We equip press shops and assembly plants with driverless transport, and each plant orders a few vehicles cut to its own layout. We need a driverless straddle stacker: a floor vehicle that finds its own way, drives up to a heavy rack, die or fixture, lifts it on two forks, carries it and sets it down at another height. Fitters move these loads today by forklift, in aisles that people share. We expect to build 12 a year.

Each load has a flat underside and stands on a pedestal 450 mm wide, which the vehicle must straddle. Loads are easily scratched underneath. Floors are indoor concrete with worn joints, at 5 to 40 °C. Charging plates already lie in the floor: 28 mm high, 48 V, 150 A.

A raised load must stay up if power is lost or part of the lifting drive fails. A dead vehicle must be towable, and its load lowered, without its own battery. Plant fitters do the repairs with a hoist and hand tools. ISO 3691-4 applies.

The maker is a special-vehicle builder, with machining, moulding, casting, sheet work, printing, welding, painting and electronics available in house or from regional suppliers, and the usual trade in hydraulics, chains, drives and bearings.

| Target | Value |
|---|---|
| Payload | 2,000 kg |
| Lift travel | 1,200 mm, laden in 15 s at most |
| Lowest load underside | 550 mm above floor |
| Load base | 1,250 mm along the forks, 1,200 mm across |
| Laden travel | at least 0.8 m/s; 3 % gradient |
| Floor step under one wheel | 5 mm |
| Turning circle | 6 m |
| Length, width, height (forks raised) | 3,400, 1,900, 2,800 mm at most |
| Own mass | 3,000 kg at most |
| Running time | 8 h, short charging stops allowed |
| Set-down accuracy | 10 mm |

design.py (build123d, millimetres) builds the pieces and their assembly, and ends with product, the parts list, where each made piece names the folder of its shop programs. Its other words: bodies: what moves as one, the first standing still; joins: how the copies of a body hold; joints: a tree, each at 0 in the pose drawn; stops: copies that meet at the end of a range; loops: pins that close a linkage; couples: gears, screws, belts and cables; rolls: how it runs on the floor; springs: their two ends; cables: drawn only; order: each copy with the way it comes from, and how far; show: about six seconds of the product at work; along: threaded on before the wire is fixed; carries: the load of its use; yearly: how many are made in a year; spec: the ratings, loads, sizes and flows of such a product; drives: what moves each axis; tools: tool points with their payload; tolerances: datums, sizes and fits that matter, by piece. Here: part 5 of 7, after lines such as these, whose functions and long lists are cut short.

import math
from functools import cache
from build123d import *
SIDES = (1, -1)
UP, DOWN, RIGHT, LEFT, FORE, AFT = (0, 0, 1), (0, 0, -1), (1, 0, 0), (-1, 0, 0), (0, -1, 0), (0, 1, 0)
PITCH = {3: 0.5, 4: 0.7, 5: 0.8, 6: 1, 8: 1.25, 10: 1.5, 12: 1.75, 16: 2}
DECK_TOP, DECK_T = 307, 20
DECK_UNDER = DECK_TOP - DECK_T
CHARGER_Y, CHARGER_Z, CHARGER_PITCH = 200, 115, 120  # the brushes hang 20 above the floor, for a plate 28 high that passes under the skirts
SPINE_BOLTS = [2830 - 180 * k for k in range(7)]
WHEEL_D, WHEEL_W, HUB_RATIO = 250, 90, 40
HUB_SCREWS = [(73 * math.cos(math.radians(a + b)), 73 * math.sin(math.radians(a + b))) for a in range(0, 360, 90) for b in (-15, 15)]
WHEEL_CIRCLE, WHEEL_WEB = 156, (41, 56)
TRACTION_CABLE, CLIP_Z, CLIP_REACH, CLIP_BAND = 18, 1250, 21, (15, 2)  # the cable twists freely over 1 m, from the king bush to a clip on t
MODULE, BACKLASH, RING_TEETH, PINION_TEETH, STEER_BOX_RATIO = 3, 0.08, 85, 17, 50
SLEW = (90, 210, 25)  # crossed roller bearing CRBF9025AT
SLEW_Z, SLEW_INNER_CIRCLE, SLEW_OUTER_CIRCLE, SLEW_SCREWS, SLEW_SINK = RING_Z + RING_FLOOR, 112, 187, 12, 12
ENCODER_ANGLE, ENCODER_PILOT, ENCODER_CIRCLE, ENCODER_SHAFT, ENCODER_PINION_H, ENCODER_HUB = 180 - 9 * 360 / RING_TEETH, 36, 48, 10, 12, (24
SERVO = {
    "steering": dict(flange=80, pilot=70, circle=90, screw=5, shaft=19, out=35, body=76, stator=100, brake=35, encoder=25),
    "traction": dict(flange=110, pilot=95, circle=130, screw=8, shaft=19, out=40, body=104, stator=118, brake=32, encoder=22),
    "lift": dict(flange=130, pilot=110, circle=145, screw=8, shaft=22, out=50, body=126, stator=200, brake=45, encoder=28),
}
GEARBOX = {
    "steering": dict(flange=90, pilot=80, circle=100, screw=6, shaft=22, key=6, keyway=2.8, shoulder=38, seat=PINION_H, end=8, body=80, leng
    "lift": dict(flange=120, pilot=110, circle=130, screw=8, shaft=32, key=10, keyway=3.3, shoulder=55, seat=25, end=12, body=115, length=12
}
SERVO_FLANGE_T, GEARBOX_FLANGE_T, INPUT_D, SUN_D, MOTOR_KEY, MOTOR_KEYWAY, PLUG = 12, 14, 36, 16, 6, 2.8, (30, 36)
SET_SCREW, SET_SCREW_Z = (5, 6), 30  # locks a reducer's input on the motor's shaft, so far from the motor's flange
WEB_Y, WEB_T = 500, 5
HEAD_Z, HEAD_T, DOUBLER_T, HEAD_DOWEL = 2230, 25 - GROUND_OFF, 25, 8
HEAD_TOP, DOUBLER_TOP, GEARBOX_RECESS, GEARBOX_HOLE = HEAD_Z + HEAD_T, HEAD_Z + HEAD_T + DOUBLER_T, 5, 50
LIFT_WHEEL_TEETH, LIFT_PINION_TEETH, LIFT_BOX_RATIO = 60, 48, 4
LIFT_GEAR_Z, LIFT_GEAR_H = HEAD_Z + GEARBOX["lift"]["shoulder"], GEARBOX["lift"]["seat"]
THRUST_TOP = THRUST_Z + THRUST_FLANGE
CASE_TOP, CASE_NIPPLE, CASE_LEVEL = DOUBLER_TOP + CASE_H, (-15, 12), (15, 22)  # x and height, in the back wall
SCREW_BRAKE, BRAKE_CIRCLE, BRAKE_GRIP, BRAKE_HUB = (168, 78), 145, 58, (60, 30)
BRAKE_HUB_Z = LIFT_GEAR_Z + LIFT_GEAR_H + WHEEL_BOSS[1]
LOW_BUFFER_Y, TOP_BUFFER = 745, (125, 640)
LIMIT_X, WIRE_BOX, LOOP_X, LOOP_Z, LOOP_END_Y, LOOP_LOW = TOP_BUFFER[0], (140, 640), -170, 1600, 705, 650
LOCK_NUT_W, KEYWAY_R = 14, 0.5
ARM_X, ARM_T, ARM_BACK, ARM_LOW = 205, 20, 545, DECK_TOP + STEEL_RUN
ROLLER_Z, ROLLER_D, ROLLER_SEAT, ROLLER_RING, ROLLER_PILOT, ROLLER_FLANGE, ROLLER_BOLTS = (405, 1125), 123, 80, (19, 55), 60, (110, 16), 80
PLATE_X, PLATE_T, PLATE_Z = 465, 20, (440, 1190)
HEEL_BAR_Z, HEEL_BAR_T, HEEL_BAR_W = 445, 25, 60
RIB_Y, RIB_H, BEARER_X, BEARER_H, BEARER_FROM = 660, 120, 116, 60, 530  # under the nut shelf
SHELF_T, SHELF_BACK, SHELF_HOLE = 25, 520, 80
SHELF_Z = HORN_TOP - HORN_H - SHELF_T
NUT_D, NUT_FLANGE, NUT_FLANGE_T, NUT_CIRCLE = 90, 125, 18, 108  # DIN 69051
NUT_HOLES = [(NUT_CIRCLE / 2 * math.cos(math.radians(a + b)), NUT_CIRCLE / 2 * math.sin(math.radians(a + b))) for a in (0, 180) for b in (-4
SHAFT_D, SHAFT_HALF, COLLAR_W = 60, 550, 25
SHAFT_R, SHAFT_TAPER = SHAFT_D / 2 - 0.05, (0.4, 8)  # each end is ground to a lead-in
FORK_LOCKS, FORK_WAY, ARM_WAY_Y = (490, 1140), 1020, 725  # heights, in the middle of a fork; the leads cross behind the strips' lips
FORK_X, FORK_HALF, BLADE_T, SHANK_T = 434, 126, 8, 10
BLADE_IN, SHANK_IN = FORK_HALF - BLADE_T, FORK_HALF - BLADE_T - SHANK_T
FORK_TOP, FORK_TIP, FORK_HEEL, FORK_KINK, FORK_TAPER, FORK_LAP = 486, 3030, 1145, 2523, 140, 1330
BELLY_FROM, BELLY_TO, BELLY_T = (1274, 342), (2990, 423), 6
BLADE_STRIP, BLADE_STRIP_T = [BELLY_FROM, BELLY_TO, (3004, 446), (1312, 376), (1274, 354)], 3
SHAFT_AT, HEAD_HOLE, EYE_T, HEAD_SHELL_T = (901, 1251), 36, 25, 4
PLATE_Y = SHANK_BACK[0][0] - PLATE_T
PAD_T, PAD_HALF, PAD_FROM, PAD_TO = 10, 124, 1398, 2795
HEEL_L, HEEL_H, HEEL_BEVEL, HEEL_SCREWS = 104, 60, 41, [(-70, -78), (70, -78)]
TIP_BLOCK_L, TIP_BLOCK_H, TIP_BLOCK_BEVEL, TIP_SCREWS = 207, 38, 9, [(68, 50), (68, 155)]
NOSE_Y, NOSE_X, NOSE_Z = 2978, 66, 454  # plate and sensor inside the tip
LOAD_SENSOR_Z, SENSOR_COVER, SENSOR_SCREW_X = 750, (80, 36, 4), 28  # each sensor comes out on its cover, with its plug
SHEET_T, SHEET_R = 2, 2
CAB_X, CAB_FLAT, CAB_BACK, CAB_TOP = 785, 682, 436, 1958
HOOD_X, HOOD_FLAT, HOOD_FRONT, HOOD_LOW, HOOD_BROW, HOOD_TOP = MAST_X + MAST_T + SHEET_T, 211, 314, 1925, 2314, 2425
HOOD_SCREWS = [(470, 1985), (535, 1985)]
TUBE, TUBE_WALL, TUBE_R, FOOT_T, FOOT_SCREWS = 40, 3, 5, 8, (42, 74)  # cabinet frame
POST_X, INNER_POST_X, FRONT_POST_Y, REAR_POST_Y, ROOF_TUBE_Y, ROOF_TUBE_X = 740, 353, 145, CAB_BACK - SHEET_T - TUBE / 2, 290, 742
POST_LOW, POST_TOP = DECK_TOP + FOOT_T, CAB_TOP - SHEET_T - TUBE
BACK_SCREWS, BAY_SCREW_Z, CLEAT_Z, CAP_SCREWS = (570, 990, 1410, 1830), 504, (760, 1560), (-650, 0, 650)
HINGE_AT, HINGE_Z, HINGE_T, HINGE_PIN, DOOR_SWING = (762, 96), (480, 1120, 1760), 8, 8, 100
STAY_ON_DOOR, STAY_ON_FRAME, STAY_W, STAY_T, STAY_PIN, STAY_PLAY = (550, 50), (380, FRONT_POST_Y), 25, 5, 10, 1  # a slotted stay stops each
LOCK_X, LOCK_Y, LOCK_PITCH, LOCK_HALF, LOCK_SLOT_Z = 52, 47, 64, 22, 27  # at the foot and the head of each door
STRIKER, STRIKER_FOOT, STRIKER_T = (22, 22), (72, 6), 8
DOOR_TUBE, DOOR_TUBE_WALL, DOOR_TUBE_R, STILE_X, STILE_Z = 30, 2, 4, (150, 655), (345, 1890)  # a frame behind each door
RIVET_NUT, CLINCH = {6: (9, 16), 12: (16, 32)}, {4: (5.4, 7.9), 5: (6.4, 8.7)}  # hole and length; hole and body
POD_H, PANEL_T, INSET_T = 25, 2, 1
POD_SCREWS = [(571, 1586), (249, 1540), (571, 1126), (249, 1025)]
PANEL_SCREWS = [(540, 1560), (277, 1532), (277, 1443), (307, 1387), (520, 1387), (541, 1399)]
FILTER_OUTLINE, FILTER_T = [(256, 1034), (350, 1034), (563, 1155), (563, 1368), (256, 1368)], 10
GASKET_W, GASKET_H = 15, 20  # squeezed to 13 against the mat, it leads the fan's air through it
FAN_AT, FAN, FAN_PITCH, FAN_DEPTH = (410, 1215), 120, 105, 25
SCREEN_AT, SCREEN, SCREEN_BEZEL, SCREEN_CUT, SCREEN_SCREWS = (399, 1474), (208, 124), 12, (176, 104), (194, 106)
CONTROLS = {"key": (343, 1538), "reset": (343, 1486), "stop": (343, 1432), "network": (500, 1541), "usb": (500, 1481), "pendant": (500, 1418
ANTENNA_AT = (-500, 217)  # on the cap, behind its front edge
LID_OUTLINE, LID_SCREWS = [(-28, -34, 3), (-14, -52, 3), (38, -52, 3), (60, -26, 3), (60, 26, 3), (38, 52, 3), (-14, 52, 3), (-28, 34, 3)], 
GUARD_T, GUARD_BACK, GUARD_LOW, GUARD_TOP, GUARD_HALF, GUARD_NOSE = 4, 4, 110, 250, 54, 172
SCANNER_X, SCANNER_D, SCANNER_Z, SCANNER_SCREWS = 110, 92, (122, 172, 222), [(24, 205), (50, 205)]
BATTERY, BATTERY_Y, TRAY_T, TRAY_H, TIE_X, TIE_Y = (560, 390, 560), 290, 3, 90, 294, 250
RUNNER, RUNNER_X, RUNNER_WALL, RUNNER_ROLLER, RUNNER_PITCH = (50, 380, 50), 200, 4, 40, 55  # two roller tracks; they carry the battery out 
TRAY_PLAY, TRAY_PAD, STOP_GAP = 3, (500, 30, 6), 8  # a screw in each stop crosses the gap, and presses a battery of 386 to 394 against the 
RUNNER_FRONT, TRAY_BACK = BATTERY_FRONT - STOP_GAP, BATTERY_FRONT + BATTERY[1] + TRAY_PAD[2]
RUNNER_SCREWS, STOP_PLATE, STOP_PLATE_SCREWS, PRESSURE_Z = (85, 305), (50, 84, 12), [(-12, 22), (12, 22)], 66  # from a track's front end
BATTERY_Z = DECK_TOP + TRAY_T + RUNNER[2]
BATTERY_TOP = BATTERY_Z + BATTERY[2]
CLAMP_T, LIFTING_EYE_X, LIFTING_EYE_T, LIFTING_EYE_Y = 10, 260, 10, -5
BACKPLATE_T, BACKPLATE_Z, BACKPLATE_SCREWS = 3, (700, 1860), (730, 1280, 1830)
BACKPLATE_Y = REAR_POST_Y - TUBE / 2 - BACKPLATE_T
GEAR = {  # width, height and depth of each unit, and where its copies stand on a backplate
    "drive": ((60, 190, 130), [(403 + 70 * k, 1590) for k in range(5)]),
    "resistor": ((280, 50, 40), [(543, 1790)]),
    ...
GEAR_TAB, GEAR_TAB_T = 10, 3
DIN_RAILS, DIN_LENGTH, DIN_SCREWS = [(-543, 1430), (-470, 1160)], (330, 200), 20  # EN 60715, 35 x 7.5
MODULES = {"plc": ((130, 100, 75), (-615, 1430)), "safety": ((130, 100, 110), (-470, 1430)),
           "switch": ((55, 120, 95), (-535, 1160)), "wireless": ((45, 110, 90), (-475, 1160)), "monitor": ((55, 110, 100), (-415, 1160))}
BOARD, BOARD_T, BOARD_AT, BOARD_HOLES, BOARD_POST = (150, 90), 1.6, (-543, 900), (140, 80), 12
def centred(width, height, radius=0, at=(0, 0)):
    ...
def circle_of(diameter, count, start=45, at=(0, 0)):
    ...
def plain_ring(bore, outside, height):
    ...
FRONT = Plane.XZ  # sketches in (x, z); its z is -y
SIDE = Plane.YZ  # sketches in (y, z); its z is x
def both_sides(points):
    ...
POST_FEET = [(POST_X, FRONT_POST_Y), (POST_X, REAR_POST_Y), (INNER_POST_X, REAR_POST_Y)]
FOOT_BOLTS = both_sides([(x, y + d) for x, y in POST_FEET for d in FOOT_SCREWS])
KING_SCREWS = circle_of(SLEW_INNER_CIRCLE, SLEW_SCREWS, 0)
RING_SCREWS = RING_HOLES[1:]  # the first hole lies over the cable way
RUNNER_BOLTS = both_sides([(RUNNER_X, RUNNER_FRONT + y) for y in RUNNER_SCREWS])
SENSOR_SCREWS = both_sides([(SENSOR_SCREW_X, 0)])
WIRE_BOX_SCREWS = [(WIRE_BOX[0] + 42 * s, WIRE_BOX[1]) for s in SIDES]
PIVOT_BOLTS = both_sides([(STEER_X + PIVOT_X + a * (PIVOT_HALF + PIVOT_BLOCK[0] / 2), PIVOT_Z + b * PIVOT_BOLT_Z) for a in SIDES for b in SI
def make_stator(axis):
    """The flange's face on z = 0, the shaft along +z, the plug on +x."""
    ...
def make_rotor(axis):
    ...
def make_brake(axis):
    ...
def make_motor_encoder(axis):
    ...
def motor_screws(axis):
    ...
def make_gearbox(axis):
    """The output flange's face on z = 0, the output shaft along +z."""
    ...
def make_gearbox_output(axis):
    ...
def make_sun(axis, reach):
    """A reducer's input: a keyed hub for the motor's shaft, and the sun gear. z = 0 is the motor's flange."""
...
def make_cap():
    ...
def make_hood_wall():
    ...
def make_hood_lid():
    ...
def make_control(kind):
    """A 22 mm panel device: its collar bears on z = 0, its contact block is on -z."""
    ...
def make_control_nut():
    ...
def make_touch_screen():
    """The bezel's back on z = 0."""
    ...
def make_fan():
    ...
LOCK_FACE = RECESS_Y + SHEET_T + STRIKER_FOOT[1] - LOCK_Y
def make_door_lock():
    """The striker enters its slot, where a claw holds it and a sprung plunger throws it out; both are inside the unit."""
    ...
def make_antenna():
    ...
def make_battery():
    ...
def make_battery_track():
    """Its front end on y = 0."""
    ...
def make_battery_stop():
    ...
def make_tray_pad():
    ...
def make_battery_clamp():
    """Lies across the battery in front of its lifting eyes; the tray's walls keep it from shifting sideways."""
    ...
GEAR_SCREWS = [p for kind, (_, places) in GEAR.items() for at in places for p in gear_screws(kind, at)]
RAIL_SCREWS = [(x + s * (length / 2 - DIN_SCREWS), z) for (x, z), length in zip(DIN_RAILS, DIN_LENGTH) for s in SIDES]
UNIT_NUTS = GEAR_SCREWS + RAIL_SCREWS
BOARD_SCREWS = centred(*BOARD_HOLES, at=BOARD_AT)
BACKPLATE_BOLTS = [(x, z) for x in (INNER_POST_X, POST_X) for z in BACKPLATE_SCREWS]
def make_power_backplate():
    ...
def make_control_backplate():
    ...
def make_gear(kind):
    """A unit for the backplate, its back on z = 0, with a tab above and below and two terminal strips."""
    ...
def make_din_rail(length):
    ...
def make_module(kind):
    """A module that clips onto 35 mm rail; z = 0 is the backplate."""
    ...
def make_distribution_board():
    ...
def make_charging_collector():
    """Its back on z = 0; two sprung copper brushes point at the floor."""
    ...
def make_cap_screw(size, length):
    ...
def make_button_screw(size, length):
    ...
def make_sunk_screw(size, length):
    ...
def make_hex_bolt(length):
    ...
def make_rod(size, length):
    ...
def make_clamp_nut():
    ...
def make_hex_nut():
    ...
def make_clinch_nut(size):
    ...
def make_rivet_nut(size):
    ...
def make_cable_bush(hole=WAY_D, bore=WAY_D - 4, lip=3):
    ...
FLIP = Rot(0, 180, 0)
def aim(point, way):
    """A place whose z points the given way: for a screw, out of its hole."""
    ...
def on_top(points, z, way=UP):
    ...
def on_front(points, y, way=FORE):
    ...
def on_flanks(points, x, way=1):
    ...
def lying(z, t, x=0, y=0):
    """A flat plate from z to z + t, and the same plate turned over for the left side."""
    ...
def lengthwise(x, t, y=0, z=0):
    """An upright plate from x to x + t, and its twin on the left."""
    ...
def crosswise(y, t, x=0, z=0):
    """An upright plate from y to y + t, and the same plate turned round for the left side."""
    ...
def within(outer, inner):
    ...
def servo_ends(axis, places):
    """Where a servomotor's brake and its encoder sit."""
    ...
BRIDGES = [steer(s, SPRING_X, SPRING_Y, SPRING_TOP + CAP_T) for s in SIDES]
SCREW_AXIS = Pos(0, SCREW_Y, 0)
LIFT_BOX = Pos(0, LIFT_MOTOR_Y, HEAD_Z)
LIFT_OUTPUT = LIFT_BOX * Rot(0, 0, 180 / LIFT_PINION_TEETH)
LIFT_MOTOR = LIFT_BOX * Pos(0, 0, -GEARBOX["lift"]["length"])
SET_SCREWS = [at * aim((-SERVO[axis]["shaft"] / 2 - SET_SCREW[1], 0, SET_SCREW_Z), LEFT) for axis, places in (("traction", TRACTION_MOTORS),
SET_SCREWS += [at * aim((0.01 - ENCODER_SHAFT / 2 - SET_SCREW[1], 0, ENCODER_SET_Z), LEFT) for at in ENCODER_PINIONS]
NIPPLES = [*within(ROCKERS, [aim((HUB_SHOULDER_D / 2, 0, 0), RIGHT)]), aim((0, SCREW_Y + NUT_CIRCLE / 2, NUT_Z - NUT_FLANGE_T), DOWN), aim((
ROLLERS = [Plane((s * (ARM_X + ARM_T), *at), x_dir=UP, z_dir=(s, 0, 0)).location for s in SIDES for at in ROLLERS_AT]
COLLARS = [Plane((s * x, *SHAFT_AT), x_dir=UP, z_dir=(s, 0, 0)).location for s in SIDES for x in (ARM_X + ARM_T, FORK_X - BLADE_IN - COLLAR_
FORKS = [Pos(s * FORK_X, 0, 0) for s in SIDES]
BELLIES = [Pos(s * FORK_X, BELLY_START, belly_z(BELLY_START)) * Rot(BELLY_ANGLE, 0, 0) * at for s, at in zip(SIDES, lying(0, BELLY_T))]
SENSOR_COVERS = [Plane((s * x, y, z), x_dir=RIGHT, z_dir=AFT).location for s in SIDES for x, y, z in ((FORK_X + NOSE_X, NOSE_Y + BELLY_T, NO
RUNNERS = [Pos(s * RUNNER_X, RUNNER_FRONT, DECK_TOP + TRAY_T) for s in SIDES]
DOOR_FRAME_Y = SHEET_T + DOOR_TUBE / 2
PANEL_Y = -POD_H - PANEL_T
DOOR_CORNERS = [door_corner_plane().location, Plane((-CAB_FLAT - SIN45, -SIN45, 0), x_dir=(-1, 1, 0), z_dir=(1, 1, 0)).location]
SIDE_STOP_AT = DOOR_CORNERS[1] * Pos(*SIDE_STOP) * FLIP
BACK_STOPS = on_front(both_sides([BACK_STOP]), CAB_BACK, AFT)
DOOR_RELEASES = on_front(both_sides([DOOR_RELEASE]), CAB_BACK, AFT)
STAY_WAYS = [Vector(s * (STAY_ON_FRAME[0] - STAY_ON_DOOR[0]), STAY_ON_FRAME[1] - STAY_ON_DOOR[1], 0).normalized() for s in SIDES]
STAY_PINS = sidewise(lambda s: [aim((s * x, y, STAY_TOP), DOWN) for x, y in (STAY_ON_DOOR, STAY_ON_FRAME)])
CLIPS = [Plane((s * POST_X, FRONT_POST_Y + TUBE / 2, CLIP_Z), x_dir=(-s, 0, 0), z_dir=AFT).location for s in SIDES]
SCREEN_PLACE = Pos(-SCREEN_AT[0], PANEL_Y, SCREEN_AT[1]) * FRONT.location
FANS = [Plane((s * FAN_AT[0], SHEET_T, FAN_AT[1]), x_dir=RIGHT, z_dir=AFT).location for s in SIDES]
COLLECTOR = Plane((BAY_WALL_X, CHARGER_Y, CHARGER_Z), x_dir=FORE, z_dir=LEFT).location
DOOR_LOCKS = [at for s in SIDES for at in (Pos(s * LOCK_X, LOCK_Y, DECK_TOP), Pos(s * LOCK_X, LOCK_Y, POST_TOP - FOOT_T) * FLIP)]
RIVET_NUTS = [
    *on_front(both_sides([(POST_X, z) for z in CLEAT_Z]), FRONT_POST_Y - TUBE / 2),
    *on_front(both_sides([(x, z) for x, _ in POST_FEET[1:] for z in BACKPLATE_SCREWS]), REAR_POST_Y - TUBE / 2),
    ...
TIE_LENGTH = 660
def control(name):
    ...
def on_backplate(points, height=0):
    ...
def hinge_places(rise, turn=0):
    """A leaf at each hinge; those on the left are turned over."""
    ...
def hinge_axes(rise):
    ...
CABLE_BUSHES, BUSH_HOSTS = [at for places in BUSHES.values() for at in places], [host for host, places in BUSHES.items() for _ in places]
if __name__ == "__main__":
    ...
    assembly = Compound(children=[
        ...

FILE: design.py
        *[at * make_cap_screw(8, 70) for at in on_top(CASE_BOLTS, CASE_TOP)],  # Case screw
        SCREW_AXIS * Pos(0, 0, CASE_TOP) * make_screw_brake(),  # Screw brake-1
        SCREW_AXIS * Pos(0, 0, BRAKE_HUB_Z) * make_brake_hub(),  # Screw brake hub-1
        *[at * make_cap_screw(8, 70) for at in on_top(BRAKE_SCREWS, CASE_TOP + BRAKE_GRIP)],  # Brake screw
        LIFT_BOX * make_gearbox("lift"),  # Lift gearbox case-1
        LIFT_OUTPUT * make_gearbox_output("lift"),  # Lift gearbox output-1
        LIFT_MOTOR * make_sun("lift", SERVO["lift"]["out"] + 30),  # Lift gearbox sun-1
        *[at * make_cap_screw(8, 35) for at in on_top(LIFT_BOX_SCREWS, HEAD_TOP)],  # Lift gearbox screw
        LIFT_MOTOR * make_stator("lift"),  # Lift stator-1
        LIFT_MOTOR * make_rotor("lift"),  # Lift rotor-1
        servo_ends("lift", [LIFT_MOTOR])[0][0] * make_brake("lift"),  # Lift brake-1
        servo_ends("lift", [LIFT_MOTOR])[1][0] * make_motor_encoder("lift"),  # Lift motor encoder-1
        *[LIFT_MOTOR * at * make_cap_screw(8, 25) for at in on_top(motor_screws("lift"), -SERVO_FLANGE_T, DOWN)],  # Lift motor screw
        *[at * make_buffer() for at in on_top(both_sides([(ARM_X + ARM_T / 2, LOW_BUFFER_Y)]), DECK_TOP) + on_top(both_sides([TOP_BUFFER]), HEAD_Z, DOWN) + within(BRIDGES, [FLIP])],  # Buffer
        *[at * make_barrel_sensor() for at in on_front(LIMITS_AT, WEB_Y + WEB_T, AFT)],  # Limit switch
        Pos(*WIRE_BOX, DECK_TOP) * make_wire_encoder(),  # Height encoder-1
        *[at * make_cap_screw(6, 16) for at in on_top(WIRE_BOX_SCREWS, DECK_TOP + 4)],  # Height encoder screw

        crosswise(PLATE_Y, PLATE_T)[0] * make_carriage_plate(),  # Carriage plate-1
        *[at * make_carriage_arm() for at in lengthwise(ARM_X, ARM_T)],  # Carriage arm
        Pos(0, 0, SHELF_Z) * make_nut_shelf(),  # Nut shelf-1
        Pos(0, 0, HEEL_BAR_Z) * make_heel_bar(),  # Heel bar-1
        crosswise(RIB_Y, ARM_T, z=SHELF_Z)[0] * make_shelf_rib(),  # Shelf rib-1
        *[at * make_shelf_bearer() for at in lengthwise(BEARER_X, ARM_T, z=SHELF_Z)],  # Shelf bearer
        *[at * make_buffer_horn() for at in lengthwise(LIMIT_X - SHELF_T / 2, SHELF_T, z=SHELF_Z + SHELF_T)],  # Buffer horn
        *[at * make_roller_stub() for at in ROLLERS],  # Roller stub
        *[at * make_roller() for at in ROLLERS],  # Mast roller
        *[at * make_cap_screw(12, 35) for at in on_flanks(ROLLER_SCREWS, ARM_X, -1)],  # Roller screw
        Pos(0, *SHAFT_AT) * SIDE.location * make_fork_shaft(),  # Fork shaft-1
        *[at * make_collar() for at in COLLARS],  # Collar
        *[at * aim((SHAFT_R + 16, 0, COLLAR_W / 2), RIGHT) * make_rod(10, 16) for at in COLLARS],  # Collar screw
        *[at * make_shank_side() for at in within(FORKS, lengthwise(SHANK_IN, SHANK_T))],  # Shank side
        *[at * make_shank_back() for at in FORKS],  # Shank back
        *[at * make_shank_front() for at in FORKS],  # Shank front
        *[at * make_blade_side() for at in lengthwise(FORK_X + BLADE_IN, BLADE_T)],  # Blade side
        *[at * make_blade_strip() for at in lengthwise(FORK_X + FORK_HALF, BLADE_STRIP_T)],  # Blade strip
        FORKS[0] * make_right_blade_flank(),  # Right blade flank-1
        FORKS[1] * make_left_blade_flank(),  # Left blade flank-1
        *[at * make_blade_top() for at in lying(FORK_TOP - BLADE_T, BLADE_T, FORK_X)],  # Blade top
        *[at * make_blade_belly() for at in BELLIES],  # Blade belly
        *[at * make_blade_nose() for at in crosswise(NOSE_Y, BELLY_T, FORK_X)],  # Blade nose
        *[at * make_fork_eye() for at in within(FORKS, lengthwise(BLADE_IN - EYE_T, EYE_T))],  # Fork eye
        *[at * make_head_end() for at in lengthwise(FORK_X + BLADE_IN, BLADE_T)],  # Head end
        *[at * make_head_shell() for at in FORKS],  # Head shell
        *[at * make_hex_bolt(40) for at in on_front(both_sides([(FORK_X, z) for z in FORK_LOCKS]), PLATE_Y)],  # Fork bolt
        *[at * make_hex_nut() for at in on_front(both_sides([(FORK_X, z) for z in FORK_LOCKS]), PLATE_Y + PLATE_T + BLADE_T, AFT)],  # Fork nut
        *[at * make_fork_pad() for at in lying(FORK_TOP, PAD_T, FORK_X)],  # Fork pad
        *[at * Pos(0, PAD_FROM, FORK_TOP) * make_heel_block() for at in FORKS],  # Heel block
        *[at * make_sunk_screw(8, 70) for at in within(FORKS, on_top([(x, PAD_FROM + y) for x, y in HEEL_SCREWS], FORK_TOP + HEEL_H))],  # Heel screw
        FORKS[0] * Pos(0, PAD_TO, FORK_TOP) * make_right_tip_block(),  # Right tip block-1
        FORKS[1] * Pos(0, PAD_TO, FORK_TOP) * make_left_tip_block(),  # Left tip block-1
        *[at * make_sunk_screw(8, 50) for at in on_top(both_sides([(FORK_X + x, PAD_TO + y) for x, y in TIP_SCREWS]), FORK_TOP + TIP_BLOCK_H)],  # Tip screw
        *[at * make_sensor_cover() for at in SENSOR_COVERS],  # Sensor cover
        *[at * make_button_screw(5, 10) for at in within(SENSOR_COVERS, on_top(SENSOR_SCREWS, SENSOR_COVER[2]))],  # Sensor cover screw
        *[at * Pos(0, 0, SENSOR_COVER[2]) * make_barrel_sensor() for at in SENSOR_COVERS[::2]],  # Fork sensor
        *[at * Pos(0, 0, SENSOR_COVER[2]) * make_barrel_sensor() for at in SENSOR_COVERS[1::2]],  # Load sensor

        *[Pos(*p, DECK_TOP) * make_post_foot() for p in both_sides(POST_FEET)],  # Post foot
        *[at * make_cap_screw(8, 25) for at in on_top(FOOT_BOLTS, POST_LOW)],  # Foot bolt
        *[Pos(*p, POST_LOW) * make_front_post() for p in both_sides(POST_FEET[:1])],  # Front post
        *[Pos(*p, POST_LOW) * make_rear_post() for p in both_sides(POST_FEET[1:])],  # Rear post
        *[Pos(s * POST_X, REAR_POST_Y - TUBE / 2, POST_TOP - TUBE / 2) * FRONT.location * make_side_rail() for s in SIDES],  # Side rail
        *[at * make_back_rail() for at in lengthwise(INNER_POST_X + TUBE / 2, BACK_RAIL_LENGTH, REAR_POST_Y, POST_TOP - TUBE / 2)],  # Back rail
        *[Pos(-ROOF_TUBE_X, y, POST_TOP + TUBE / 2) * SIDE.location * make_roof_tube() for y in (FRONT_POST_Y, ROOF_TUBE_Y)],  # Roof tube
        Pos(0, 0, POST_TOP - FOOT_T) * make_lock_bracket(),  # Lock bracket-1
        *[at * make_rivet_nut(6) for at in RIVET_NUTS],  # Rivet nut
        *[at * make_frame_leaf() for at in hinge_places(0)],  # Frame leaf
        *[Pos(*p, STAY_TOP) * make_stay_post() for p in both_sides([STAY_ON_FRAME])],  # Stay post
        *[at * make_cable_clip() for at in CLIPS],  # Cable clip
        *[at * Pos(0, 0, CLIP_BAND[1]) * make_button_screw(6, 16) for at in CLIPS],  # Clip screw
        make_right_side(),  # Right side-1
        make_left_side(),  # Left side-1
        *[Pos(0, 0, z) * Rot(0, 90 - 90 * s, 0) * make_side_cleat() for s in SIDES for z in CLEAT_Z],  # Side cleat
        *[at * make_button_screw(6, 16) for at in on_front(both_sides([(POST_X, z) for z in CLEAT_Z]), FRONT_POST_Y - TUBE / 2 - SHEET_T)],  # Cleat screw
        make_right_bay_cover(),  # Right bay cover-1
        make_left_bay_cover(),  # Left bay cover-1
        *[at * make_button_screw(6, 16) for at in on_front(both_sides([(x, z) for x in (POST_X, INNER_POST_X) for z in (BAY_SCREW_Z, *BACK_SCREWS)]), CAB_BACK, AFT)],  # Back screw
        make_cap(),  # Cap-1
        *[at * make_button_screw(6, 16) for at in on_top(CAP_BOLTS, CAB_TOP)],  # Cap screw
        Pos(*ANTENNA_AT, CAB_TOP) * make_antenna(),  # Antenna-1
        make_hood_wall(),  # Hood wall-1
        make_hood_lid(),  # Hood lid-1
        *[at * make_button_screw(6, 12) for at in on_flanks(HOOD_SCREWS, HOOD_X)],  # Hood screw

        make_right_door(),  # Right door-1
        make_left_door(),  # Left door-1
        *[Pos(s * x, DOOR_FRAME_Y, STILE_Z[0]) * make_door_stile() for s in SIDES for x in STILE_X],  # Door stile
        *[lengthwise(STILE_X[0] + DOOR_TUBE / 2, DOOR_RAIL_LENGTH, DOOR_FRAME_Y, z)[s < 0] * make_door_rail() for s in SIDES for z in (STILE_Z[0] + DOOR_TUBE / 2, STILE_Z[1] - DOOR_TUBE / 2)],  # Door rail
        *[at * Pos(0, LOCK_FACE, LOCK_SLOT_Z - STRIKER_T / 2) * make_door_striker() for at in DOOR_LOCKS],  # Door striker
        *[at * make_door_leaf() for at in hinge_places(HINGE_T + 1.6, 45)],  # Door leaf
        *[at * plain_ring(8.4, 16, 1.6) for at in hinge_axes(HINGE_T)],  # Hinge washer
        *[at * make_hinge_pin() for at in hinge_axes(2 * HINGE_T + 1.8)],  # Hinge pin
        *[Pos(*p, STAY_TOP) * make_stay_lug() for p in both_sides([STAY_ON_DOOR])],  # Stay lug
        *[Plane((*p, STAY_MID - STAY_T / 2), x_dir=way, z_dir=UP).location * make_door_stay() for p, way in zip(both_sides([STAY_ON_DOOR]), STAY_WAYS)],  # Door stay
        *[at * make_shoulder_screw() for at in STAY_PINS],  # Shoulder screw
        *[at * make_door_lock() for at in DOOR_LOCKS],  # Door lock
        *[at * make_cap_screw(6, 16) for at in within(DOOR_LOCKS, on_top(both_sides([(LOCK_PITCH / 2, 0)]), 5))],  # Lock screw
        DOOR_CORNERS[0] * make_door_inset(),  # Door inset-1
        DOOR_CORNERS[1] * make_stop_inset(),  # Stop inset-1
        make_right_pod(),  # Right pod-1
        make_left_pod(),  # Left pod-1
        *[at * plain_ring(5, 7.1, POD_H) for at in on_front(both_sides(POD_SCREWS), SHEET_T)],  # Pod standoff
        *[at * make_button_screw(5, 12) for at in on_front(both_sides(POD_SCREWS), -POD_H)],  # Pod screw
        *[at * make_filter_mat() for at in crosswise(SHEET_T - POD_H, FILTER_T)],  # Filter mat
        *[at * make_filter_gasket() for at in crosswise(-GASKET_H, GASKET_H)],  # Filter gasket
        crosswise(PANEL_Y, PANEL_T)[0] * make_control_plate(),  # Control plate-1
        crosswise(PANEL_Y, PANEL_T)[1] * make_screen_plate(),  # Screen plate-1
        *[at * make_button_screw(4, 8) for at in on_front(both_sides(PANEL_SCREWS), PANEL_Y)],  # Panel screw
        *[at * make_clinch_nut(4) for at in on_front(both_sides(PANEL_SCREWS), SHEET_T - POD_H, AFT)],  # Panel nut
        SCREEN_PLACE * make_touch_screen(),  # Touch screen-1
        *[SCREEN_PLACE * at * make_button_screw(4, 8) for at in on_top(centred(*SCREEN_SCREWS), -PANEL_T, DOWN)],  # Screen screw
        control("key") * make_control("key"),  # Key switch-1
        control("reset") * make_control("reset"),  # Reset button-1
        *[control(name) * make_control("socket") for name in ("network", "usb")],  # Service socket
        control("pendant") * make_control("pendant"),  # Pendant socket-1
        *[at * make_control("stop") for at in (control("stop"), SIDE_STOP_AT, *BACK_STOPS)],  # Stop button
        *[at * make_control("key") for at in DOOR_RELEASES],  # Door release
        *[at * FLIP * Pos(0, 0, wall) * make_control_nut() for at, wall in [*[(control(name), PANEL_T) for name in CONTROLS], (SIDE_STOP_AT, SHEET_T + INSET_T), *[(at, SHEET_T) for at in (*BACK_STOPS, Pos(*ANTENNA_AT, CAB_TOP), *DOOR_RELEASES)]]],  # Control nut
        *[at * make_fan() for at in FANS],  # Fan
        *[at * make_cap_screw(4, 30) for at in within(FANS, on_top(centred(FAN_PITCH, FAN_PITCH), FAN_DEPTH))],  # Fan screw
        *[at * make_clinch_nut(4) for at in on_front(both_sides(FAN_SCREWS), 0)],  # Fan nut

        *[at * make_battery_track() for at in RUNNERS],  # Battery track
        *[at * make_cap_screw(8, 25) for at in on_top(RUNNER_BOLTS, DECK_TOP + TRAY_T + RUNNER_WALL)],  # Track screw
        *[at * FRONT.location * make_battery_stop() for at in RUNNERS],  # Battery stop
        *[at * make_cap_screw(8, 25) for at in within(RUNNERS, on_front(STOP_PLATE_SCREWS, -STOP_PLATE[2]))],  # Battery stop screw

        *[at * make_hex_bolt(35) for at in within(RUNNERS, on_front([(0, PRESSURE_Z)], STOP_GAP - 35))],  # Pressure screw
        *[at * make_hex_nut() for at in within(RUNNERS, on_front([(0, PRESSURE_Z)], -STOP_PLATE[2]))],  # Pressure nut
        Pos(0, TRAY_BACK, DECK_TOP + TRAY_H - TRAY_PAD[1] / 2 - 2) * FRONT.location * make_tray_pad(),  # Tray pad-1
        Pos(0, BATTERY_Y, BATTERY_Z) * make_battery(),  # Battery-1
        Pos(0, TIE_Y, BATTERY_TOP) * make_battery_clamp(),  # Battery clamp-1
        *[Pos(s * TIE_X, TIE_Y, DECK_UNDER + 2 + TIE_LENGTH) * make_rod(10, TIE_LENGTH) for s in SIDES],  # Tie rod
        *[Pos(s * TIE_X, TIE_Y, BATTERY_TOP + CLAMP_T) * make_clamp_nut() for s in SIDES],  # Tie nut
        COLLECTOR * make_charging_collector(),  # Charging collector-1
        *[COLLECTOR * at * make_cap_screw(8, 20) for at in on_top(both_sides([(CHARGER_PITCH / 2, 0)]), 8)],  # Collector screw
        crosswise(BACKPLATE_Y, BACKPLATE_T)[0] * make_power_backplate(),  # Power backplate-1
        crosswise(BACKPLATE_Y, BACKPLATE_T)[0] * make_control_backplate(),  # Control backplate-1
        *[at * make_button_screw(6, 16) for at in on_backplate(both_sides(BACKPLATE_BOLTS))],  # Backplate screw
        *[at * make_gear("drive") for at in on_backplate(GEAR["drive"][1])],  # Servo drive
        *[at * make_gear("resistor") for at in on_backplate(GEAR["resistor"][1])],  # Braking resistor
        *[at * make_gear("bus") for at in on_backplate(GEAR["bus"][1])],  # Bus block
        *[at * make_gear("contactor") for at in on_backplate(GEAR["contactor"][1])],  # Contactor
        *[at * make_gear("converter") for at in on_backplate(GEAR["converter"][1])],  # Converter
        *[at * make_gear("fuse") for at in on_backplate(GEAR["fuse"][1])],  # Main fuse
        *[at * make_gear("isolator") for at in on_backplate(GEAR["isolator"][1])],  # Isolator
        *[at * make_gear("tap") for at in on_backplate(GEAR["tap"][1])],  # Tap fuse
        *[at * make_gear("precharge") for at in on_backplate(GEAR["precharge"][1])],  # Precharge unit
        *[at * make_gear("relay") for at in on_backplate(GEAR["relay"][1])],  # Brake relay
        *[at * make_gear("inlet") for at in on_backplate(GEAR["inlet"][1])],  # Rescue inlet
        *[at * make_gear("rescue") for at in on_backplate(GEAR["rescue"][1])],  # Rescue switch
        *[at * make_gear("computer") for at in on_backplate(GEAR["computer"][1])],  # Navigation computer
        *[at * make_gear("beeper") for at in on_backplate(GEAR["beeper"][1])],  # Beeper
        *[at * make_button_screw(5, 10) for at in on_backplate(GEAR_SCREWS, GEAR_TAB_T)],  # Unit screw
        *[at * make_clinch_nut(5) for at in on_front(UNIT_NUTS, BACKPLATE_Y + BACKPLATE_T, AFT)],  # Unit nut
        on_backplate(DIN_RAILS)[0] * make_din_rail(DIN_LENGTH[0]),  # Long DIN rail-1
        on_backplate(DIN_RAILS)[1] * make_din_rail(DIN_LENGTH[1]),  # Short DIN rail-1
        *[at * make_button_screw(5, 8) for at in on_backplate(RAIL_SCREWS, 1)],  # DIN rail screw
        on_backplate([MODULES["plc"][1]])[0] * make_module("plc"),  # Vehicle PLC-1
        on_backplate([MODULES["safety"][1]])[0] * make_module("safety"),  # Safety PLC-1
        on_backplate([MODULES["switch"][1]])[0] * make_module("switch"),  # Network switch-1
        on_backplate([MODULES["wireless"][1]])[0] * make_module("wireless"),  # Wireless client-1
        on_backplate([MODULES["monitor"][1]])[0] * make_module("monitor"),  # Motion monitor-1
        *[at * plain_ring(3, 4.2, BOARD_POST) for at in on_backplate(BOARD_SCREWS, -BACKPLATE_T)],  # Board standoff
        on_backplate([BOARD_AT], BOARD_POST - BACKPLATE_T)[0] * make_distribution_board(),  # Distribution board-1
        *[at * make_cap_screw(3, 8) for at in on_backplate(BOARD_SCREWS, BOARD_POST - BACKPLATE_T + BOARD_T)],  # Board screw
        *[at * make_cable_bush() for at in CABLE_BUSHES],  # Cable bush
    ])


# ======================================================================== Parts list

S235, S355, DC01, C45, ALLOY, SHAFT = "mild steel S235", "structural steel S355", "steel DC01", "steel C45", "alloy steel 42CrMo4", "hardened shaft steel"
INOX, BRONZE, GALVANISED, ALUMINIUM = "stainless steel 304", "phosphor bronze", "galvanised steel DX51D", "aluminium 6061-T6"
WHITE, RED, GREY, DARK, ZINC, BLACK = "#ecebe5 paint", "#f02628 paint", "#aab0b2 paint", "#45484b paint", "zinc steel", "blackened steel"
PIECES, COUNT = {}, {}


def made(material, finish, *names):
    """Each name is a piece, or (piece, copies)."""
    for name, count in ((n, 1) if isinstance(n, str) else n for n in names):
        PIECES[name], COUNT[name] = {"folder": name.lower().replace(" ", "_"), "material": material, "finish": finish}, count


def standard(size, *names):
    for name, count in names:
        PIECES[name], COUNT[name] = {"bought": size}, count


def bought(name, count, what, finish, grams, threads=(), material="steel"):
    PIECES[name], COUNT[name] = {"bought": what, "finish": finish, "material": material, "grams": grams, **({"threads": list(threads)} if threads else {})}, count


def tapped(size, points, z0, z1, pitch=None, male=False):
    return [{"male": male, "d": size, "pitch": pitch or PITCH[size], "from": [*p, z0], "to": [*p, z1]} for p in points]


def set_screw_thread(axis):
    return [{"male": False, "d": SET_SCREW[0], "pitch": PITCH[SET_SCREW[0]], "from": [-INPUT_D / 2, 0, SET_SCREW_Z], "to": [-SERVO[axis]["shaft"] / 2, 0, SET_SCREW_Z]}]


made(S355, WHITE, "Deck", ("Bay wall", 2), "Cross wall", "Cross beam", "Right leg beam", "Left leg beam", ("Spine", 2), ("Stub axle", 2), ("Mast channel", 2), ("Mast cheek", 2), ("Head ledge", 2), ("Rocker stop", 2), ("Root gusset", 4), ("Jack pad", 2))
made(S235, WHITE, "Apron", "Brow", "Ledge", ("Rail bracket", 2), ("Beam cap", 2), ("Leg nose", 2), "Right leg shell", "Left leg shell", ("Bulkhead", 2), ("Tip wall", 2), ("Tip deck", 2), "Scanner seat", "Battery tray", "Mast web")
made(S235, "#8d9799 paint", ("Mast strip", 2))
made(DC01, RED, "Right skirt", "Left skirt", "Right leg cover", "Left leg cover", "Right pod", "Left pod")
made(INOX, "stainless steel", ("Rail tube", 2), ("Rail knee", 2), ("Rail foot", 2), ("Rail stay", 2), ("Tip lid", 2))
made("PA12", GREY, "Lamp housing", "Scanner housing", ("Tip housing", 2))
made("acrylic", "#2e2e2c plastic", "Side window", "Lamp window", ("Nose window", 6))
made("FR4", "green", ("Lamp board", 8), "Distribution board")
made(S235, GREY, ("Scanner guard", 2), "Guard spacer")
made(S355, DARK, ("Rocker plate", 4), ("Rocker hub", 2), ("Turret plate", 2), ("Wheel cheek", 2), ("Swing plate", 2), ("Swing lug", 4), ("Spring guide", 4), ("Stop pin", 4), ("Bump post", 2), "Head plate", "Head doubler", "Nut plate")
made(S355, ZINC, ("Pivot block", 4), ("Spring bridge", 2), ("Nut keeper", 2), ("Battery stop", 2))
made(ALUMINIUM, "aluminium", "Gear case")
made(BRONZE, "bronze", ("Rocker bush", 4))
made(S235, ZINC, ("Stub washer", 2), ("Axle washer", 8), ("Gear washer", 2), ("Pinion washer", 2), ("Wheel spacer", 4), ("Wheel shim", 8), ("Spring sleeve", 4), "Battery clamp",
     "Thrust cap", ("Nut spacer", 2), ("Sensor cover", 4), ("Head shim", 4), ("Door stay", 2))
made(SHAFT, "steel", ("Wheel axle", 4), ("Pivot pin", 4))
made(ALLOY, "steel", "Fork shaft")
made(ALLOY, BLACK, ("Ring gear", 2), ("Steering pinion", 2), "Lift wheel", "Lift pinion")
made(C45, BLACK, ("King bush", 2), "Foot housing", "Thrust housing", ("Spring cap", 4), ("Collar", 4))
made("brass C360", "brass", ("Encoder pinion", 2))
made("spring steel", "#2a56a8 paint", ("Suspension spring", 4))
made(S355, RED, "Carriage plate", ("Carriage arm", 2), "Nut shelf", "Heel bar", "Shelf rib", ("Shelf bearer", 2), ("Buffer horn", 2), ("Shank side", 4), ("Shank back", 2), ("Shank front", 2), ("Blade side", 2), ("Blade strip", 2), "Right blade flank", "Left blade flank",
     ("Blade top", 2), ("Blade belly", 2), ("Blade nose", 2), ("Fork eye", 4), ("Head end", 2))
made(S235, RED, ("Head shell", 2))
made("rubber NBR", "black rubber", ("Fork pad", 2), ("Droop pad", 2), "Tray pad")
made("acetal (POM)", "#262626 plastic", ("Heel block", 2), "Right tip block", "Left tip block", ("Spiral spigot", 2), ("Spiral cup", 2))
made(S235, WHITE, ("Post foot", 6), ("Front post", 2), ("Rear post", 4), ("Side rail", 2), ("Back rail", 2), ("Roof tube", 2), "Lock bracket", ("Frame leaf", 6), ("Door leaf", 6),
     ("Door stile", 4), ("Door rail", 4), ("Door striker", 4), ("Stay post", 2), ("Stay lug", 2))
made(DC01, WHITE, "Right side", "Left side", ("Side cleat", 4), "Right bay cover", "Left bay cover", "Cap", "Hood wall", "Hood lid", "Right door", "Left door")
made("stainless steel 303", "stainless steel", ("Hinge pin", 6))
made(INOX, "#a69e90 paint", "Door inset", "Stop inset")
made(INOX, "#77726a paint", "Control plate", "Screen plate")
made("felt", "#9b9b96 felt", ("Filter mat", 2))
made(GALVANISED, ZINC, "Power backplate", "Control backplate")
PIECES["Deck"]["threads"] = tapped(10, both_sides([(TIE_X, TIE_Y)]), DECK_T, 0)
PIECES["Gear washer"]["folder"], PIECES["Jack pad"]["folder"] = "axle_washer", "root_gusset"

# Screws on the lift, the wheels and the drive units, and the tie rods, go in with medium threadlocker.
standard("ISO4017 M12x25", ("Rail bolt", 2), ("Stub bolt", 2), ("Axle bolt", 8), ("Gear bolt", 2))
standard("ISO4017 M12x30", ("Stay bolt", 2))
standard("ISO4017 M12x35", ("Pressure screw", 2))
standard("ISO4017 M12x40", ("Fork bolt", 4))
standard("ISO7380 M4x8", ("Panel screw", 12), ("Screen screw", 4))
standard("ISO7380 M5x8", ("DIN rail screw", 4))
standard("ISO7380 M5x10", ("Unit screw", len(GEAR_SCREWS)), ("Sensor cover screw", 8))
standard("ISO7380 M5x12", ("Scanner screw", 8), ("Pod screw", 8))
standard("ISO7380 M6x10", ("Level screw", 1))
standard("ISO7380 M6x12", ("Skirt screw", 12), ("Leg cover screw", 12), ("Hood screw", 4))
standard("ISO7380 M6x16", ("Cleat screw", 4), ("Back screw", 20), ("Cap screw", 6), ("Backplate screw", 12), ("Clip screw", 2))
standard("ISO7380 M6x30", ("Lid screw", 2 * len(LID_SCREWS)))
standard("ISO7380 M8x12", ("Strip screw", 10))
standard("ISO7380 M8x16", ("Guard screw", 4))
standard("ISO7380 M10x40", ("Thrust screw", 6))
standard("ISO4762 M3x8", ("Board screw", 4))
standard("ISO4762 M4x30", ("Encoder screw", 6), ("Fan screw", 8))
standard("ISO4762 M5x25", ("Steering motor screw", 8))
standard("ISO4762 M6x16", ("Housing screw", 2), ("Height encoder screw", 2), ("Lock screw", 8))
standard("ISO4762 M6x20", ("Nose screw", 2))
standard("ISO4762 M6x30", ("Steering gearbox screw", 8))
standard("ISO4762 M8x20", ("Pinion screw", 2), ("Collector screw", 2))
standard("ISO4762 M8x25", ("Traction motor screw", 8), ("Lift motor screw", 4), ("Foot bolt", 12), ("Track screw", 4), ("Battery stop screw", 4))
standard("ISO4762 M8x30", ("Pivot screw", 4))
standard("ISO4762 M8x35", ("Ring screw", 2 * len(RING_SCREWS)), ("Lift gearbox screw", 4))
standard("ISO4762 M8x40", ("Hub screw", 16))
standard("ISO4762 M8x55", ("King screw", 2 * SLEW_SCREWS))
standard("ISO4762 M8x70", ("Case screw", len(CASE_BOLTS)), ("Brake screw", len(BRAKE_SCREWS)))
standard("ISO4762 M10x30", ("Wheel screw", 12), ("Foot housing screw", 4))
standard("ISO4762 M10x35", ("Nut screw", len(NUT_HOLES)))
standard("ISO4762 M10x90", ("Nut bolt", 2))
standard("ISO4762 M12x35", ("Roller screw", 16))
standard("ISO4762 M12x60", ("Spine bolt", 2 * len(SPINE_BOLTS)))
standard("ISO4762 M12x70", ("Head bolt", 4))
standard("ISO4762 M12x80", ("Pivot bolt", len(PIVOT_BOLTS)))
standard("ISO4762 M16x220", ("Spring bolt", 4))
standard("ISO10642 M8x50", ("Tip screw", 4))
standard("ISO10642 M8x70", ("Heel screw", 4))
standard("ISO4026 M5x6", ("Set screw", 7))
standard("ISO4026 M10x16", ("Collar screw", 4))
standard("ISO2338 10x20", ("Ring dowel", 4))
standard("ISO2338 8x40", ("Head dowel", 2))
standard("TAPPING 2.9x9.5", ("Lamp screw", 16))
standard(f"ROD M10x{TIE_LENGTH}", ("Tie rod", 2))
standard("ISO7040 M10", ("Tie nut", 2))
standard("ISO4032 M12", ("Stay nut", 2), ("Fork nut", 4), ("Pressure nut", 2))
standard("CLINCH M4", ("Panel nut", 12), ("Fan nut", 8))
standard("CLINCH M5", ("Unit nut", len(UNIT_NUTS)))
standard("INSERT M6x10", ("Housing insert", 2))
standard("NYLON M8", ("Hinge washer", 6))
standard(f"STANDOFF M5x{POD_H}", ("Pod standoff", 8))
standard(f"STANDOFF M3x{BOARD_POST}", ("Board standoff", 4))
for cover in ("Skirt", "Leg cover", "Pod", "Panel", "Lid", "Back", "Cap", "Hood", "Guard", "Strip", "Scanner"):
    PIECES[f"{cover} screw"]["finish"] = "stainless steel"
for bolt in ("Rail", "Stay", "Spine"):
    PIECES[f"{bolt} bolt"]["finish"] = "brass"  # yellow zinc plating
for name, count, size, grip, grams in (("Rivet nut", len(RIVET_NUTS), 6, "2 to 4", 3), ("Spine nut", 2 * len(SPINE_BOLTS[1:]), 12, "7 to 10", 22)):
    hole, length = RIVET_NUT[size]
    bought(name, count, f"blind rivet nut M{size} with small head, for a {hole} hole in a wall of {grip}", ZINC, grams, tapped(size, [(0, 0)], size * 1.5 - length, -length))

for axis, count, what, brake, grams in (("traction", 2, "48 V 1.5 kW 3000 rpm 4.8 N m", 10, (5600, 2000, 1300, 250)), ("steering", 2, "48 V 750 W 3000 rpm 2.4 N m", 4, (2100, 750, 600, 150)),
                                        ("lift", 1, "48 V 3.5 kW 3000 rpm 11.1 N m", 22, (11500, 4600, 2200, 300))):
    encoder = "encoder" if axis == "traction" else "motor encoder"
    for part, finish, mass in zip(("stator", "rotor", "brake", encoder), ("black paint", "steel", "#6b6f73 paint", "#b02020 plastic"), grams):
        bought(f"{axis.title()} {part}", count, f"servomotor {what} with 24 V {brake} N m spring brake and absolute safety encoder", finish, mass)
for axis, count, ratio, grams in (("steering", 2, STEER_BOX_RATIO, (2100, 900, 250)), ("lift", 1, LIFT_BOX_RATIO, (4800, 2300, 350))):
    g, what = GEARBOX[axis], f"planetary gearbox {GEARBOX[axis]['flange']} flange {ratio}:1, 3 arcmin"
    flange = [] if g["turn"] else tapped(g["screw"], circle_of(g["circle"], 4), 0, -GEARBOX_FLANGE_T)
    end = g["shoulder"] + g["seat"] - 0.5
    bought(f"{axis.title()} gearbox case", count, what, "aluminium", grams[0], tapped(SERVO[axis]["screw"], motor_screws(axis), -g["length"], 20 - g["length"]) + flange)
    bought(f"{axis.title()} gearbox output", count, what, "steel", grams[1], tapped(g["end"], [(0, 0)], end, end - 24))
    bought(f"{axis.title()} gearbox sun", count, what, "steel", grams[2], set_screw_thread(axis))
HUB = f"planetary wheel hub reducer {HUB_RATIO}:1, 20 kN, with tapered roller bearings and lip seal"
bought("Hub reducer case", 2, HUB, DARK, 7200, tapped(8, HUB_SCREWS, 0, 18))
bought("Hub reducer drum", 2, HUB, "steel", 6000, tapped(10, circle_of(WHEEL_CIRCLE, 6, 0), WHEEL_WEB[0], 22.3))
bought("Hub reducer sun", 2, HUB, "steel", 350, set_screw_thread("traction"))
bought("Drive wheel", 2, "polyurethane drive wheel 250 x 90, 1600 kg", DARK, 6800, material="cast iron")
bought("Drive tyre", 2, "polyurethane drive wheel 250 x 90, 1600 kg", "#b5651d rubber", 1200, material="rubber")
bought("Leg wheel", 4, "polyurethane load wheel 200 x 80, 1300 kg", DARK, 7000, material="cast iron")
bought("Leg tyre", 4, "polyurethane load wheel 200 x 80, 1300 kg", "#b5651d rubber", 850, material="rubber")
bought("Slewing bearing outer", 2, "sealed crossed roller bearing CRBF9025AT", "steel", 2900)
bought("Slewing bearing inner", 2, "sealed crossed roller bearing CRBF9025AT", "steel", 2000, tapped(8, KING_SCREWS, SLEW[2], 0))
bought("Angle encoder", 2, "multiturn absolute safety encoder 58 mm, 24 V, CANopen Safety", "aluminium", 300, tapped(4, circle_of(ENCODER_CIRCLE, 3, 0), 0, 12))
bought("Angle encoder shaft", 2, "multiturn absolute safety encoder 58 mm, 24 V, CANopen Safety", "steel", 40)
SCREW_SET = "ball screw 63 x 10 with machined ends, wiper nut and safety nut"
bought("Ball screw", 1, SCREW_SET, "steel", 44000, tapped(12, [(0, 0)], SCREW_TOP, SCREW_TOP - 24) + tapped(50, [(0, 0)], THRUST_TOP - 1, LIFT_GEAR_Z, 1.5, True))
bought("Ball nut", 1, SCREW_SET, "steel", 4000, tapped(6, [(0, NUT_CIRCLE / 2)], -NUT_FLANGE_T, 8 - NUT_FLANGE_T))
bought("Safety nut", 1, SCREW_SET, "bronze", 1400, material="bronze")
bought("Lock nut", 1, "bearing lock nut KMFE10 M50x1.5", BLACK, 180, tapped(50, [(0, 0)], 0, LOCK_NUT_W, 1.5))
BRAKE = "spring-applied brake 100 N m, 24 V 45 W, with friction plate, keyed hub and release contact"
bought("Screw brake", 1, BRAKE, "#6b6f73 paint", 9500)
bought("Screw brake hub", 1, BRAKE, "steel", 350)
bought("Shaft seal", 1, "radial shaft seal DIN 3760 A 60 x 80 x 8", "black rubber", 25, material="rubber NBR")
for place in ("Lower", "Upper"):
    bought(f"{place} spiral spring", 1, "telescopic spiral spring cover of blued spring strip, bore 75, outside 120, 100 closed, 1500 open, for an upright screw", BLACK, 3200)
bought("Axle shim", 8, "shim rings DIN 988 35 x 45, as a pack of 0 to 2", "steel", 5)
bought("Pivot shim", 4, "shim rings DIN 988 20 x 28, as a pack of 1 to 5", "steel", 7)
bought("Shoulder screw", 4, "shoulder screw 10 x 6, M8", BLACK, 18, tapped(8, [(0, 0)], 0, -12, male=True))
bought("Cable clip", 2, f"rubber-lined P-clip for a cable of {TRACTION_CABLE}", ZINC, 15)
bought("Nose sleeve", 2, "knurled steel compression limiter with flange, for M6, 9 x 10", ZINC, 3)
for ring, grams in (("outer", (240, 1650, 300)), ("inner", (130, 850, 160))):
    bought(f"Foot bearing {ring}", 1, "sealed ball bearing 6208-2RS, greased for life", "steel", grams[0])
    bought(f"Thrust bearing {ring}", 1, "sealed double-row ball screw support bearing ZKLN50110-2RS, 113 kN, greased for life", "steel", grams[1])
    bought(f"Wheel bearing {ring}", 8, "sealed ball bearing 6307-2RS, greased for life", "steel", grams[2])
bought("Conical seat", 1, "hardened conical seat for M64, after DIN 6319 D", BLACK, 900)
bought("Spherical washer", 1, "hardened spherical washer for M64, after DIN 6319 C", BLACK, 900)
bought("Nut bush", 2, "rubber-metal bush 10 x 32 x 25 with a steel sleeve 31 long", BLACK, 70)
bought("Pivot bush", 4, "PTFE-lined steel flanged bush 20 x 23 x 21.5, runs dry", "steel", 19)
bought("Grease nipple", len(NIPPLES), "grease nipple DIN 71412 A M6", ZINC, 3, tapped(6, [(0, 0)], 0, -5.5, male=True))
ROLLER = "sealed combined mast roller bearing 123 mm with flange plate and a side roller that is set on an eccentric, 34 kN"
bought("Roller stub", 4, ROLLER, "steel", 3700, tapped(12, centred(ROLLER_BOLTS, ROLLER_BOLTS), 0, ROLLER_FLANGE[1]))
bought("Mast roller", 4, ROLLER, "steel", 1900)
bought("Buffer", 6, "polyurethane buffer 50 x 40 with M10 stud, cut to 15", "black rubber", 130, tapped(10, [(0, 0)], 0, -15, male=True), "rubber")
bought("Cable bush", len(CABLE_BUSHES), "rubber grommet for a 24 mm hole", "black rubber", 2, material="rubber")
bought("Guard bush", 4, "rubber grommet for a 24 mm hole", "black rubber", 2, material="rubber")
bought("King grommet", 2, "rubber membrane grommet for a 60 mm hole", "black rubber", 25, material="rubber")
bought("Limit switch", 2, "inductive limit switch M12, 24 V, 6 mm range", "chrome", 30, tapped(12, [(0, 0)], 0, -16, 1, True))
bought("Lift-off switch", 1, "inductive safety sensor M12, 24 V, 4 mm range", "chrome", 35, tapped(12, [(0, 0)], 0, -16, 1, True))
bought("Fork sensor", 2, "photoelectric obstacle sensor M12, 24 V", "chrome", 30, tapped(12, [(0, 0)], 0, -16, 1, True))
bought("Load sensor", 2, "photoelectric load sensor M12, 24 V, 600 mm range", "chrome", 30, tapped(12, [(0, 0)], 0, -16, 1, True))
bought("Height encoder", 1, "draw-wire absolute safety encoder 2 m, 24 V, CANopen Safety", "aluminium", 600)
bought("Safety scanner", 2, "safety laser scanner 275 degrees, 24 V 4 W, with switched fields, measuring data by Ethernet, and bracket", "#1c1c1c plastic", 900,
       [{"male": False, "d": 5, "pitch": PITCH[5], "from": [x - SCANNER_X, s * (GUARD_HALF - GUARD_T), z], "to": [x - SCANNER_X, s * (GUARD_HALF - GUARD_T - 12), z]} for x, z in SCANNER_SCREWS for s in SIDES], "PC")
PANEL_THREAD = tapped(22, [(0, 0)], 0, -14, 1, True)
bought("Key switch", 1, "22 mm key selector switch, off, on and doors, with two contact blocks", "#1c1c1c plastic", 70, PANEL_THREAD, "PA6")
bought("Reset button", 1, "22 mm push button 24 V with square bezel and flip cover", "#1c1c1c plastic", 50, PANEL_THREAD, "PA6")
bought("Stop button", 4, "22 mm emergency stop button 24 V, two channels", "#9c1c1c plastic", 60, PANEL_THREAD, "PA6")
bought("Door release", 2, "22 mm key-operated mechanical release with two Bowden cables", "#1c1c1c plastic", 250, PANEL_THREAD, "PA6")
bought("Service socket", 2, "22 mm data socket with dust cap", "#66686a plastic", 40, PANEL_THREAD, "PA6")
bought("Pendant socket", 1, "22 mm pendant socket 24 V with dust cap", "#3c3c3c plastic", 70, PANEL_THREAD, "PA6")
bought("Antenna", 1, "dual-band puck antenna with M22 stud and coaxial lead", "#1c1c1c plastic", 120, PANEL_THREAD, "ABS")
bought("Control nut", 12, "ring nut M22x1", "black plastic", 3, tapped(22, [(0, 0)], 0, 7, 1), "PA6")
bought("Touch screen", 1, "7 inch touch panel 24 V 8 W with seven keys", "#4c4c4a plastic", 800, tapped(4, centred(*SCREEN_SCREWS), 0, 9), "ABS")
bought("Fan", 2, "fan 120 x 25, 24 V 4 W, with finger guard", "black plastic", 160, material="PBT-GF30")
bought("Door lock", 4, "electric rotary latch 24 V, 2 kN, shut without current, with 30 N kick-out spring, door contact and release lever for a Bowden cable", ZINC, 300)
bought("Filter gasket", 2, "self-adhesive foam strip 15 x 20", "black rubber", 40, material="foam")
bought("Battery", 1, "lithium iron phosphate traction battery 48 V 300 Ah in steel trough, with protection circuit, thermistors, its own fuse and contactor, enable input, shrouded plugs and a fused, switched charging input", "#30445c paint", 270000)
bought("Battery track", 2, "battery roller track 50 x 50 x 380, six rollers, 300 kg", ZINC, 3200,
       [{"male": False, "d": 8, "pitch": PITCH[8], "from": [x, 0, z], "to": [x, 14, z]} for x, z in STOP_PLATE_SCREWS])
bought("Charging collector", 1, "charging collector 48 V 150 A with two sprung brushes", "#1c1c1c plastic", 1500, material="PA6")
for name, kind, what, finish, grams in (
        ("Servo drive", "drive", "servo drive 48 V 100 A, 200 A peak, CANopen, safe torque off, encoder output, brake output with a supply of its own", "#2f3235 paint", 1500),
        ("Braking resistor", "resistor", "braking resistor 1 ohm 500 W with thermal switch", "aluminium", 1100),
        ("Bus block", "bus", "covered two-pole bus block 48 V 250 A with a fuse for each outlet", "#8a8d90 plastic", 900),
        ("Contactor", "contactor", "contactor 48 V 250 A, 24 V coil, mirror contact", "#1c1c1c plastic", 700),
        ("Converter", "converter", "DC converter 48 V to 24 V with 15 A input fuse and two outputs of 10 A", "aluminium", 900),
        ("Main fuse", "fuse", "covered fuse holder with fuse 80 V 250 A", "#1c1c1c plastic", 300),
        ("Isolator", "isolator", "battery isolator switch 48 V 300 A", "#b02020 plastic", 600),
        ("Tap fuse", "tap", "covered fuse holder with two fuses 80 V 15 A", "#1c1c1c plastic", 90),
        ("Brake relay", "relay", "safety relay 24 V with two force-guided contacts of 8 A in series", "#e8c020 plastic", 250),
        ("Rescue inlet", "inlet", "two-pole inlet 24 V with 10 A fuse, for an outside battery", "#8a8d90 plastic", 120),
        ("Rescue switch", "rescue", "lockable cam switch 63 A: run, tow, and lower with spring return", "#e8c020 plastic", 450),
        ("Precharge unit", "precharge", "precharge relay 48 V with resistor and fuse, 24 V coil", "#8a8d90 plastic", 200),
        ("Navigation computer", "computer", "fanless navigation computer 24 V 40 W", "#2f3235 paint", 2200),
        ("Beeper", "beeper", "warning beeper 24 V 1 W", "#1c1c1c plastic", 90)):
    bought(name, len(GEAR[kind][1]), what, finish, grams, material="aluminium" if "plastic" not in finish else "PA6")
for name, what, finish, grams in (("Vehicle PLC", "PLC 24 V 8 W with CANopen", "#8a8d90 plastic", 500), ("Safety PLC", "safety PLC 24 V 6 W", "#e8c020 plastic", 600),
                                  ("Network switch", "Ethernet switch 24 V 4 W, eight ports", "#2f3235 plastic", 350), ("Wireless client", "wireless client 24 V 5 W", "#2f3235 plastic", 400),
                                  ("Motion monitor", "safe speed, direction and position monitor 24 V 3 W for five encoders", "#e8c020 plastic", 300)):
    bought(name, 1, what + ", with spring clip for 35 mm rail", finish, grams, material="PA6")
for name, length in zip(("Long DIN rail", "Short DIN rail"), DIN_LENGTH):
    bought(name, 1, f"mounting rail EN 60715 35 x 7.5 x {length}", ZINC, round(0.35 * length))


# ======================================================================== How it holds together and moves

HANDS = (("right", 1), ("left", -1))


def every(*names):
    return [f"{name}-{k + 1}" for name in names for k in range(COUNT[name])]


def of(s, *names):
    """The copies on one side. A name that begins with * stands for the right or the left piece."""
    copies = []
    for name in names:
        if name[0] == "*":
            copies.append(f"{'Right' if s > 0 else 'Left'} {name[1:]}-1")
        else:
            half = COUNT[name] // 2
            copies += every(name)[:half] if s > 0 else every(name)[half:]
    return copies


def one(s, name):
    return of(s, name)[0]


def share(name, k, parts):
    """The k-th of so many equal shares of a piece's copies."""
    size = COUNT[name] // parts
    return every(name)[k * size:(k + 1) * size]


def joined(how, first, second):
    """Joins in pairs, or one copy to each of several."""
    first, second = ([v] if isinstance(v, str) else v for v in (first, second))
    count = max(len(first), len(second))
    return [[first[k * len(first) // count], second[k * len(second) // count], how] for k in range(count)]


def put(copies, way=None, travel=60):
    return {"put": [copies] if isinstance(copies, str) else copies, **({"from": list(way), "travel": travel} if way else {})}


def led(copies, *path):
    return {"put": copies, "path": list(path)}


def group(name, *steps):
    return {"group": name, "steps": list(steps)}


def bushes(*hosts):
    """The grommets in these copies."""
    return [copy for copy, host in zip(every("Cable bush"), BUSH_HOSTS) if host in hosts]


def set_screw(number):
    return put(f"Set screw-{number}", [round(v, 4) for v in Plane(SET_SCREWS[number - 1]).z_dir], 90)


def heading(angle):
    return math.cos(math.radians(angle)), math.sin(math.radians(angle)), 0


FORK_PIECES = ("Shank side", "Shank back", "Shank front", "Blade side", "Blade strip", "Blade top", "Blade belly", "Blade nose", "Fork eye", "Head end", "Head shell", "Fork pad", "Heel block", "Heel screw", "Tip screw", "Fork nut",
               "Sensor cover", "Sensor cover screw", "Fork sensor", "Load sensor")
NUT_PIECES = ("Ball nut", "Safety nut", "Nut plate", "Nut screw", "Conical seat", "Spherical washer", "Nut bush", "Nut spacer", "Nut keeper", "Nut bolt", "Lift-off switch")
rivet_nuts = every("Rivet nut")
unit_nuts = [[copy for copy, p in zip(every("Unit nut"), UNIT_NUTS) if p[0] * s > 0] for s in SIDES]
bodies = {
    "frame": ["Deck-1"],
    "carriage": every("Carriage plate", "Carriage arm", "Nut shelf", "Heel bar", "Shelf rib", "Shelf bearer", "Buffer horn", "Roller stub", "Roller screw", "Fork shaft", "Collar", "Collar screw", "Fork bolt", *NUT_PIECES,
                      "Right blade flank", "Left blade flank", "Right tip block", "Left tip block", *FORK_PIECES) + bushes(*every("Carriage plate", "Carriage arm", "Nut shelf")) + ["Grease nipple-3", "Spiral cup-1", "Spiral spigot-2"],
    "lift screw": [*every("Ball screw", "Foot bearing inner", "Thrust bearing inner", "Lock nut", "Lift wheel", "Screw brake hub"), "Gear washer-1", "Gear bolt-1"],
    "lift pinion": [*every("Lift pinion", "Lift gearbox output"), "Gear washer-2", "Gear bolt-2"],
    "lift rotor": [*every("Lift rotor", "Lift gearbox sun"), "Set screw-5"],
}
